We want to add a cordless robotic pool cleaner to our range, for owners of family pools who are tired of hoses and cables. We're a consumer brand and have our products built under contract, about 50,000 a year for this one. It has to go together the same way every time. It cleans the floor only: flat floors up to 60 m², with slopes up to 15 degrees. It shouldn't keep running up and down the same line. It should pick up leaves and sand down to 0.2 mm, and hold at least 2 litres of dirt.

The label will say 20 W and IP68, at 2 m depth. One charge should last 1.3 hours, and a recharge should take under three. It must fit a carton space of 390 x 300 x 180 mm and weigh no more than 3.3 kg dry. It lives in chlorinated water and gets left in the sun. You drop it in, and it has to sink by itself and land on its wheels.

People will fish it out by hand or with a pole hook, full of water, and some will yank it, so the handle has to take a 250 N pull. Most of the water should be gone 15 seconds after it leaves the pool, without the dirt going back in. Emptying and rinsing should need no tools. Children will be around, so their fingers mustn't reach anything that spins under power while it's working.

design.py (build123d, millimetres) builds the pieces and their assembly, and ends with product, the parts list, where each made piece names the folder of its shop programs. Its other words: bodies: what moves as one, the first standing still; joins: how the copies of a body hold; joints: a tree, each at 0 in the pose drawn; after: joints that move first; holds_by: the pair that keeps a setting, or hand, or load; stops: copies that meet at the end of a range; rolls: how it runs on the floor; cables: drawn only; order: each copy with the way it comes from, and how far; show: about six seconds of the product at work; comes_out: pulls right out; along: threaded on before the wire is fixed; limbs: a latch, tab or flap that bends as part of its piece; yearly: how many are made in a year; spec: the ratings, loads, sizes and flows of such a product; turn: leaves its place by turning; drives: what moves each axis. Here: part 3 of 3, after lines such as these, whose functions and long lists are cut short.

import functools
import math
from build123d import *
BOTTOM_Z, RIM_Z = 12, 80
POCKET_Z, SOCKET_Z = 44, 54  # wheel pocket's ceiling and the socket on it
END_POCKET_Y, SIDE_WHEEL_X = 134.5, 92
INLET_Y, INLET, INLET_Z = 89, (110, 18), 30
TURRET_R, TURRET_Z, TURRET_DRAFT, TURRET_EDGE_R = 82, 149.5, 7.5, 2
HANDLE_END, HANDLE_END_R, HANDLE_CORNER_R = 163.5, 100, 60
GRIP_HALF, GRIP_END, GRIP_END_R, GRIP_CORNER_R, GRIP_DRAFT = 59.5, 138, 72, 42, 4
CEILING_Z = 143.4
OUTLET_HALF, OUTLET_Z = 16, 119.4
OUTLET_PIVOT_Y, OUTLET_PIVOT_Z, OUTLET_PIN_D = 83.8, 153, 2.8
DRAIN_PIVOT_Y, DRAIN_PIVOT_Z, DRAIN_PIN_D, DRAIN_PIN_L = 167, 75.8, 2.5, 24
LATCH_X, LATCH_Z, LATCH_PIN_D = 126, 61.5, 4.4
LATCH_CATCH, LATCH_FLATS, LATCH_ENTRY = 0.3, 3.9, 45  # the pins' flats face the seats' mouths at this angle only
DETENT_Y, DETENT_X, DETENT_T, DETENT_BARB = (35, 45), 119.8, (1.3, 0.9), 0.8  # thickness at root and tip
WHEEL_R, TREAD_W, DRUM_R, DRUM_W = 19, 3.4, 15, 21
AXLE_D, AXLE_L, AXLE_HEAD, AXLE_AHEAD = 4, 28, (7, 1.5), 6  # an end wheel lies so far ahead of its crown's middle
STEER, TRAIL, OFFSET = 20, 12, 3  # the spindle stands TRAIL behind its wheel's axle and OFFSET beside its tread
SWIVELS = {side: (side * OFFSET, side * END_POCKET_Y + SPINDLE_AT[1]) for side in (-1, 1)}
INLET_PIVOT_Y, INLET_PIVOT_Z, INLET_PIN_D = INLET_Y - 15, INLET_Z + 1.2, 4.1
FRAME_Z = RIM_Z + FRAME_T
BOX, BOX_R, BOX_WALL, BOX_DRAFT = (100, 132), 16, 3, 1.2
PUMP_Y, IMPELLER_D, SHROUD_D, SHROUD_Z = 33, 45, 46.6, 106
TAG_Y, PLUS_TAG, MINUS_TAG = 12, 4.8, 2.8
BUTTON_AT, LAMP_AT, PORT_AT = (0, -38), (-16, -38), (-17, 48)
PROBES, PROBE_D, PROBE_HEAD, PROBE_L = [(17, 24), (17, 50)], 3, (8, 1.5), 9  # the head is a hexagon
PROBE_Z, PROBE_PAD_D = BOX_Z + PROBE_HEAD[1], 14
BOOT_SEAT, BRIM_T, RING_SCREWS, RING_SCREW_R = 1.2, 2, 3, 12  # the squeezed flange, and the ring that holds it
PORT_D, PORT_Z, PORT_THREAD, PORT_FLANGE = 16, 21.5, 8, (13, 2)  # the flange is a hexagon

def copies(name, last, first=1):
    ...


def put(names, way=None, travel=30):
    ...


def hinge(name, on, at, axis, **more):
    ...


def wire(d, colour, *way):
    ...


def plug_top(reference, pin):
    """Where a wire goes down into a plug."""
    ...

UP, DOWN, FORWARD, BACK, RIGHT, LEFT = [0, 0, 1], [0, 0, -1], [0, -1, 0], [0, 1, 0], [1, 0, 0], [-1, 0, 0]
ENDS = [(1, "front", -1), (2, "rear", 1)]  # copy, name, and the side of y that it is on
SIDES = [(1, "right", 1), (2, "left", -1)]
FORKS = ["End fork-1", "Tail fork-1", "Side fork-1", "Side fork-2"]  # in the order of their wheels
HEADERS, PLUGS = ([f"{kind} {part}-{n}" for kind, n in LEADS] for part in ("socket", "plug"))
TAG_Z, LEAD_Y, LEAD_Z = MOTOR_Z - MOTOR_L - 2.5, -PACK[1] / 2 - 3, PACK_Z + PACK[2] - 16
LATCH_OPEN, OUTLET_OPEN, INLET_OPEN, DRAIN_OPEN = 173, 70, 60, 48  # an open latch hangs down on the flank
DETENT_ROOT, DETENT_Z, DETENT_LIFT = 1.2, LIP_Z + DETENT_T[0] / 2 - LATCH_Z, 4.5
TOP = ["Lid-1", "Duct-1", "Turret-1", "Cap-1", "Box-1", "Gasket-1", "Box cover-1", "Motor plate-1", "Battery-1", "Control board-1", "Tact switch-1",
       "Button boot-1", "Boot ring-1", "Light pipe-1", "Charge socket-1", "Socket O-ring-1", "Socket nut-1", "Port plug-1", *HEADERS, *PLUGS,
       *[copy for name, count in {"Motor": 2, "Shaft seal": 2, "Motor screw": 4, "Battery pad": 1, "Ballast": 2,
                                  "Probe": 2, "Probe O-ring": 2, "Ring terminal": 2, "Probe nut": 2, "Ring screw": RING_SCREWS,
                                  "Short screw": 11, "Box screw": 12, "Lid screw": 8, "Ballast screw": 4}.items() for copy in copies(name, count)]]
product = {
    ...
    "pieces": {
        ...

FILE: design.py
        # The motor and impeller screws have a thread-locking patch
        **{name: {"bought": size, "material": "stainless steel 316", "finish": "stainless steel"} for name, size in {
            "Hinge pin": "ISO2338 2.5x24", "Motor screw": "ISO7045 M3x6", "Impeller screw": "ISO7045 M2x8", "Short screw": "TAPPING 2.9x9.5",
            "Box screw": "TAPPING 2.9x13", "Lid screw": "TAPPING 3.5x13", "Ballast screw": "TAPPING 3.5x19",
            "Ring screw": "TAPPING 2.2x6.5"}.items()},
    },

    "bodies": {
        "tub": ["Tub-1"],
        "lid": TOP,
        **{f"{end} impeller": [f"Motor rotor-{n}", f"Impeller-{n}", f"Impeller screw-{n}"] for n, end, _ in ENDS},
        **{f"{end} {flap.lower()}": [f"{flap}-{n}"] for n, end, _ in ENDS for flap in ("Outlet flap", "Inlet flap", "Drain flap")},
        **{f"{end} swivel": [FORKS[n - 1], f"Axle-{n}"] for n, end, _ in ENDS},
        **{f"{end} wheel": [f"Wheel-{n}"] for n, end, _ in ENDS},
        **{f"{side} wheel": [f"Wheel-{n + 2}"] for n, side, _ in SIDES},
        **{f"{side} latch": [f"Latch-{n}"] for n, side, _ in SIDES},
    },
    "joins": [
        *[[f"{part}-{n}", "Tub-1", "snap"] for part in ("Side fork", "Brush", "Inlet flap", "Hinge pin", "Latch") for n in (1, 2)],
        *[[f"Drain flap-{n}", f"Hinge pin-{n}", "snap"] for n in (1, 2)],
        *[[f"Outlet flap-{n}", "Cap-1", "snap"] for n in (1, 2)],
        *[[f"Axle-{n}", fork_name, "press"] for n, fork_name in enumerate(FORKS, 1)],
        ["Filter frame-1", "Filter mesh-1", "overmould"],
        ["Filter frame-1", "Tub-1", "rests"],  # the shut lid's ring also holds it down
        *[[seal, "Box cover-1", "press"] for seal in copies("Shaft seal", 2)],
        ["Light pipe-1", "Box-1", "glue"],
        ["Port plug-1", "Box-1", "press"],  # for charging it is pulled out by its tab and hangs on its strap
        ["Battery pad-1", "Battery-1", "glue"],
        *[[part, "Control board-1", "solder"] for part in ["Tact switch-1", *HEADERS]],
        # The plugs hold by their contacts' springs and a small catch, and pull out by hand
        *[[plug, header, "press"] for plug, header in zip(PLUGS, HEADERS)],
    ],
    "joints": [
        *[hinge(f"{side} latch", "tub", [s * LATCH_X, 0, LATCH_Z], [0, s, 0], range=[0, LATCH_OPEN], holds_by=[f"Latch-{n}", "Lid-1"],
                after={f"{side} detent {k}": DETENT_LIFT for k in (1, 2)}) for n, side, s in SIDES],
        {"name": "lid", "type": "slide", "on": "tub", "moves": "lid", "at": [0, 0, FRAME_Z], "axis": UP, "range": [0, 90], "comes_out": True, "holds_by": "hand",
         "after": {"right latch": LATCH_OPEN, "left latch": LATCH_OPEN}},
        *[hinge(f"{end} impeller", "lid", [0, s * PUMP_Y, SHROUD_Z], UP) for _, end, s in ENDS],
        *[hinge(f"{end} outlet flap", "lid", [0, s * OUTLET_PIVOT_Y, OUTLET_PIVOT_Z], [s, 0, 0], range=[0, OUTLET_OPEN], holds_by="load") for _, end, s in ENDS],
        *[hinge(f"{end} inlet flap", "tub", [0, s * INLET_PIVOT_Y, INLET_PIVOT_Z], [s, 0, 0], range=[0, INLET_OPEN], holds_by="load") for _, end, s in ENDS],
        *[hinge(f"{end} drain flap", "tub", [0, s * DRAIN_PIVOT_Y, DRAIN_PIVOT_Z], [s, 0, 0], range=[0, DRAIN_OPEN], holds_by="load") for _, end, s in ENDS],
        *[hinge(f"{end} swivel", "tub", [*SWIVELS[s], POCKET_Z], UP, range=sorted([0, -s * STEER]), holds_by="load") for _, end, s in ENDS],
        *[hinge(f"{end} wheel", f"{end} swivel", [0, s * END_POCKET_Y - AXLE_AHEAD, WHEEL_R], RIGHT) for _, end, s in ENDS],
        *[hinge(f"{side} wheel", "tub", [s * SIDE_WHEEL_X, 0, WHEEL_R], RIGHT) for _, side, s in SIDES],
    ],
    "limbs": [{"name": f"{side} detent {k}", "of": f"Latch-{n}", "at": [s * (LATCH_X + DETENT_ROOT), s * y, LATCH_Z + DETENT_Z], "axis": [0, s, 0],
               "range": [0, DETENT_LIFT], "box": [[-9, y - 5.5, DETENT_Z - 2], [DETENT_ROOT, y + 5.5, DETENT_Z + 1.5]]}
              for n, side, s in SIDES for k, y in ((1, -sum(DETENT_Y) / 2), (2, sum(DETENT_Y) / 2))],
    "stops": [
        *[{"joint": f"{end} swivel", "at": angle, "between": [FORKS[n - 1], "Tub-1"]} for n, end, s in ENDS for angle in (0, -s * STEER)],
        *[{"joint": f"{end} inlet flap", "at": angle, "between": [f"Inlet flap-{n}", "Tub-1"]} for n, end, _ in ENDS for angle in (0, INLET_OPEN)],
        *[{"joint": f"{end} outlet flap", "at": OUTLET_OPEN, "between": [f"Outlet flap-{n}", "Cap-1"]} for n, end, _ in ENDS],
        *[{"joint": f"{end} drain flap", "at": angle, "between": [f"Drain flap-{n}", "Tub-1"]} for n, end, _ in ENDS for angle in (0, DRAIN_OPEN)],
        *[{"joint": f"{side} latch", "at": LATCH_OPEN, "between": [f"Latch-{n}", "Tub-1"]} for n, side, _ in SIDES],
    ],
    "drives": [{"joint": f"{end} impeller", "by": [f"Motor-{n}", f"Motor rotor-{n}"], "rated": 0.035, "peak": 0.15, "speed": 24000, "brake": False}
               for n, end, _ in ENDS],
    "rolls": {"along": BACK, "wheels": [["front wheel", "Wheel-1"], ["rear wheel", "Wheel-2"], ["right wheel", "Wheel-3"], ["left wheel", "Wheel-4"]]},
    # Supply: the pack gives 10.95 V (12.6 V full) and 1.5 A through J1 and the slow 3 A fuse F1. Starting takes 7 A for 50 ms;
    # a stall that nothing else ends opens F1 within seconds.
    # Logic rail: 3.3 V, 20 mA from the regulator U2, for the controller U1, the accelerometer U3, the lamp and the sensors.
    # The body diodes of Q4 and Q5 feed it from pack or charger, so an empty pack can still be charged; R23 damps the surge as the charger is plugged in.
    # Motor rail: the pack's voltage behind the master switch Q3, which is off unless U1 arms it.
    # Front motor: MOSFET Q1 and J2. Rear motor: MOSFET Q2 and J3. 20 AWG pairs; one motor runs at a time, and the shunt R1 senses a stall.
    # Charging: a wall charger of 12.6 V, 1.8 A (constant current, then voltage), through the socket, J4 and the switch Q4 and Q5, which blocks both ways.
    # U1 closes it only from 0 to 45 C at the pack, and opens it when the pack is full or the charger is gone; the port is then dead.
    # Thermistor: the middle pin of J1. Water probes: J5. Asleep, the robot takes about 40 uA, so a parked pack lasts a winter.
    # Button: SW1, under the boot, on U1's reset pin: whatever the program does, a press drops Q1, Q2 and Q3. There are no brakes, encoders or fans.
    "cables": [
        *[wire(d, colour, ((14 + 2 * pin, LEAD_Y, LEAD_Z), FORWARD), ((21 + 2 * pin, -33, LEAD_Z - 2), FORWARD), plug_top("J1", 4 - pin))
          for pin, d, colour in ((1, 1.6, "red"), (2, 1, "white"), (3, 1.6, "black"))],
        # The motors' leads are looped, so that the cover can be laid aside while they are plugged in; red goes to the wide tag
        wire(1.6, "red", ((-PLUS_TAG / 2, -PUMP_Y - TAG_Y, TAG_Z), LEFT), ((-19, -45, 46), UP), ((-19, -45, 71), UP), ((-30, -45, 81), LEFT),
             ((-40, -34, 78), BACK), ((-31, -24, 68), RIGHT), plug_top("J2", 1)),
        wire(1.6, "black", ((-MINUS_TAG / 2, TAG_Y - PUMP_Y, TAG_Z), LEFT), ((-13, -15.5, 46), UP), ((-14, -16, 70), UP), ((-27, -17, 82), LEFT),
             ((-40, -17, 72), DOWN), ((-31, -18, 62), RIGHT), plug_top("J2", 2)),
        wire(1.6, "red", ((PLUS_TAG / 2, PUMP_Y + TAG_Y, TAG_Z), RIGHT), ((23, 43, 48), UP), ((23, 43, 66), UP), ((35, 22, 79), FORWARD),
             ((35, -8, 77), FORWARD), plug_top("J3", 1)),
        wire(1.6, "black", ((MINUS_TAG / 2, PUMP_Y - TAG_Y, TAG_Z), RIGHT), ((22, 20, 46), UP), ((24, 20, 60), UP), ((33, 6, 71), FORWARD),
             ((32, -8, 66), FORWARD), plug_top("J3", 2)),
        *[wire(1.4, colour, ((PORT_AT[0] - pole * 1.6, PORT_AT[1], PORT_Z + 13), UP), ((-36 - pole * 1.5, 20, 58), FORWARD),
               ((-36 - pole * 1.5, -34, 56), FORWARD), plug_top("J4", pin)) for pin, pole, colour in ((1, -1, "red"), (2, 1, "black"))],
        *[wire(1, "yellow", ((x + 6.5, y, PROBE_Z + BOX_WALL + 2.2), UP), ((27, y, 44), UP), ((40 + pole * 1.5, 8, 52), FORWARD),
               ((40 + pole * 1.5, -24, 52), FORWARD), plug_top("J5", pin)) for pin, pole, (x, y) in zip((2, 1), (-1, 1), PROBES)],
    ],
    "order": [
        put("Tub-1"),
        *[step for n, fork_name, side in zip((1, 2, 3, 4), FORKS, (1, 1, 1, -1)) for step in (
            {"group": f"wheel {n}", "steps": [put(fork_name), put(f"Wheel-{n}", DOWN, 40), put(f"Axle-{n}", [side, 0, 0], 32)]},
            put(f"@wheel {n}", DOWN, 70))],
        put(copies("Keeper screw", 2), DOWN, 50),
        put(copies("Brush", 2), DOWN, 12),
        put(copies("Inlet flap", 2), UP, 60),
        put(copies("Hinge pin", 2), UP, 10),
        put("Drain flap-1", FORWARD, 15),
        put("Drain flap-2", BACK, 15),
        # The frame is moulded onto the mesh, not laid on it
        {"group": "filter", "steps": [put("Filter mesh-1"), put("Filter frame-1", UP, 10)]},
        put("@filter", UP, 20),
        {"group": "top", "steps": [
            put("Lid-1"),
            put("Duct-1", UP, 20),
            {"group": "turret", "steps": [
                put("Turret-1"), put("Cap-1", UP, 20), put(copies("Short screw", 11, 8), DOWN, 45),
                *[{"put": [f"Outlet flap-{n}"], "turn": {"at": [0, s * OUTLET_PIVOT_Y, OUTLET_PIVOT_Z], "axis": [s, 0, 0], "angle": 30},
                   "path": [[0, 0, -6], [0, s * 15, 0]]} for n, _, s in ENDS]]},
            put("@turret", UP, 50),
            put(copies("Lid screw", 4), DOWN, 50),
            {"group": "sealed unit", "steps": [
                put("Box-1"),
                put("Button boot-1", UP, 85), put("Boot ring-1", UP, 85), put(copies("Ring screw", RING_SCREWS), UP, 85),
                put("Light pipe-1", UP, 85),
                put(["Socket O-ring-1", *copies("Probe O-ring", 2)], DOWN, 15),
                put(["Charge socket-1", *copies("Probe", 2)], DOWN, 25),
                put(copies("Ring terminal", 2), UP, 85),
                put(["Socket nut-1", *copies("Probe nut", 2)], UP, 85),
                put(copies("Ballast", 2), UP, 80), put(copies("Ballast screw", 4), UP, 85),
                {"group": "board", "steps": [
                    put("Control board-1"), put("Tact switch-1", DOWN, 10), put(HEADERS, UP, 10)]},
                put("@board", UP, 80), put(copies("Short screw", 3), UP, 85),
                {"group": "battery", "steps": [put("Battery-1"), put("Battery pad-1", UP, 10)]},
                put("@battery", UP, 85),
                put(PLUGS, UP, 75),
                put("Gasket-1", UP, 10),
                {"group": "cover", "steps": [
                    put("Box cover-1"), put(copies("Shaft seal", 2), UP, 15),
                    {"group": "motors", "steps": [
                        put("Motor plate-1"), put(["Motor-1", "Motor rotor-1"], DOWN, 35), put(["Motor-2", "Motor rotor-2"], DOWN, 35),
                        put(copies("Motor screw", 4), UP, 35)]},
                    put("@motors", DOWN, 35), put(copies("Short screw", 7, 4), DOWN, 65)]},
                put("@cover", UP, 70), put(copies("Box screw", 12), UP, 20),
                put(copies("Impeller", 2), UP, 15), put(copies("Impeller screw", 2), UP, 12),
                put("Port plug-1", DOWN, 10)]},
            put("@sealed unit", DOWN, 50),
            put(copies("Lid screw", 8, 5), DOWN, 95)]},
        put("@top", UP, 90),
        *[{"put": [f"Latch-{n}"], "turn": {"at": [s * LATCH_X, 0, LATCH_Z], "axis": [0, s, 0], "angle": LATCH_ENTRY}, "from": DOWN, "travel": 12}
          for n, _, s in SIDES],
    ],
    "show": [
        {"move": {"front impeller": 360, "front outlet flap": OUTLET_OPEN, "front inlet flap": INLET_OPEN, "rear inlet flap": INLET_OPEN}, "seconds": 0.6},
        {"move": {"front impeller": 2520, "roll": 220}, "seconds": 1.8, "steady": True},
        {"move": {"rear impeller": 360, "front outlet flap": 0, "rear outlet flap": OUTLET_OPEN}, "seconds": 0.6},
        {"move": {"rear impeller": 1800, "roll": 100, "front swivel": STEER, "rear swivel": -STEER}, "seconds": 1.2, "steady": True},
        {"move": {"rear outlet flap": 0, "front inlet flap": 0, "rear inlet flap": 0, "front drain flap": DRAIN_OPEN, "rear drain flap": DRAIN_OPEN},
         "seconds": 0.5},
        {"move": {"front drain flap": 0, "rear drain flap": 0, **{f"{side} detent {k}": DETENT_LIFT for _, side, _ in SIDES for k in (1, 2)}}, "seconds": 0.4},
        {"move": {"right latch": LATCH_OPEN, "left latch": LATCH_OPEN}, "seconds": 0.5},
        {"move": {"lid": 90}, "seconds": 0.8},
    ],
    "spec": {
        "size": [346, 265, 158],
        "grams": 2900,
        "volts": 10.95, "watts": 20, "ip": 68, "run_hours": 1.3,
        "flows": [{"of": "water", "bar": 0.05, "in": [0, s * INLET_Y, BOTTOM_Z + 2], "out": [0, s * TURRET_R, (OUTLET_Z + CEILING_Z) / 2], "bore": 25,
                   "open": {f"{end} inlet flap": INLET_OPEN, f"{end} outlet flap": OUTLET_OPEN}} for _, end, s in ENDS],
        # Flooded, it hangs nose down from its handle, whose pull passes through the centre of mass; the latches carry the tub.
        "loads": [{"on": "Turret-1", "newtons": 250, "way": [0, 0.87, 0.5], "at": [0, (GRIP_END + HANDLE_END) / 2, 154]}, {"in": "Box-1", "bar": 0.2},
                  *[{"joint": f"{side} latch", "newtons": 30} for _, side, _ in SIDES]],
    },
}
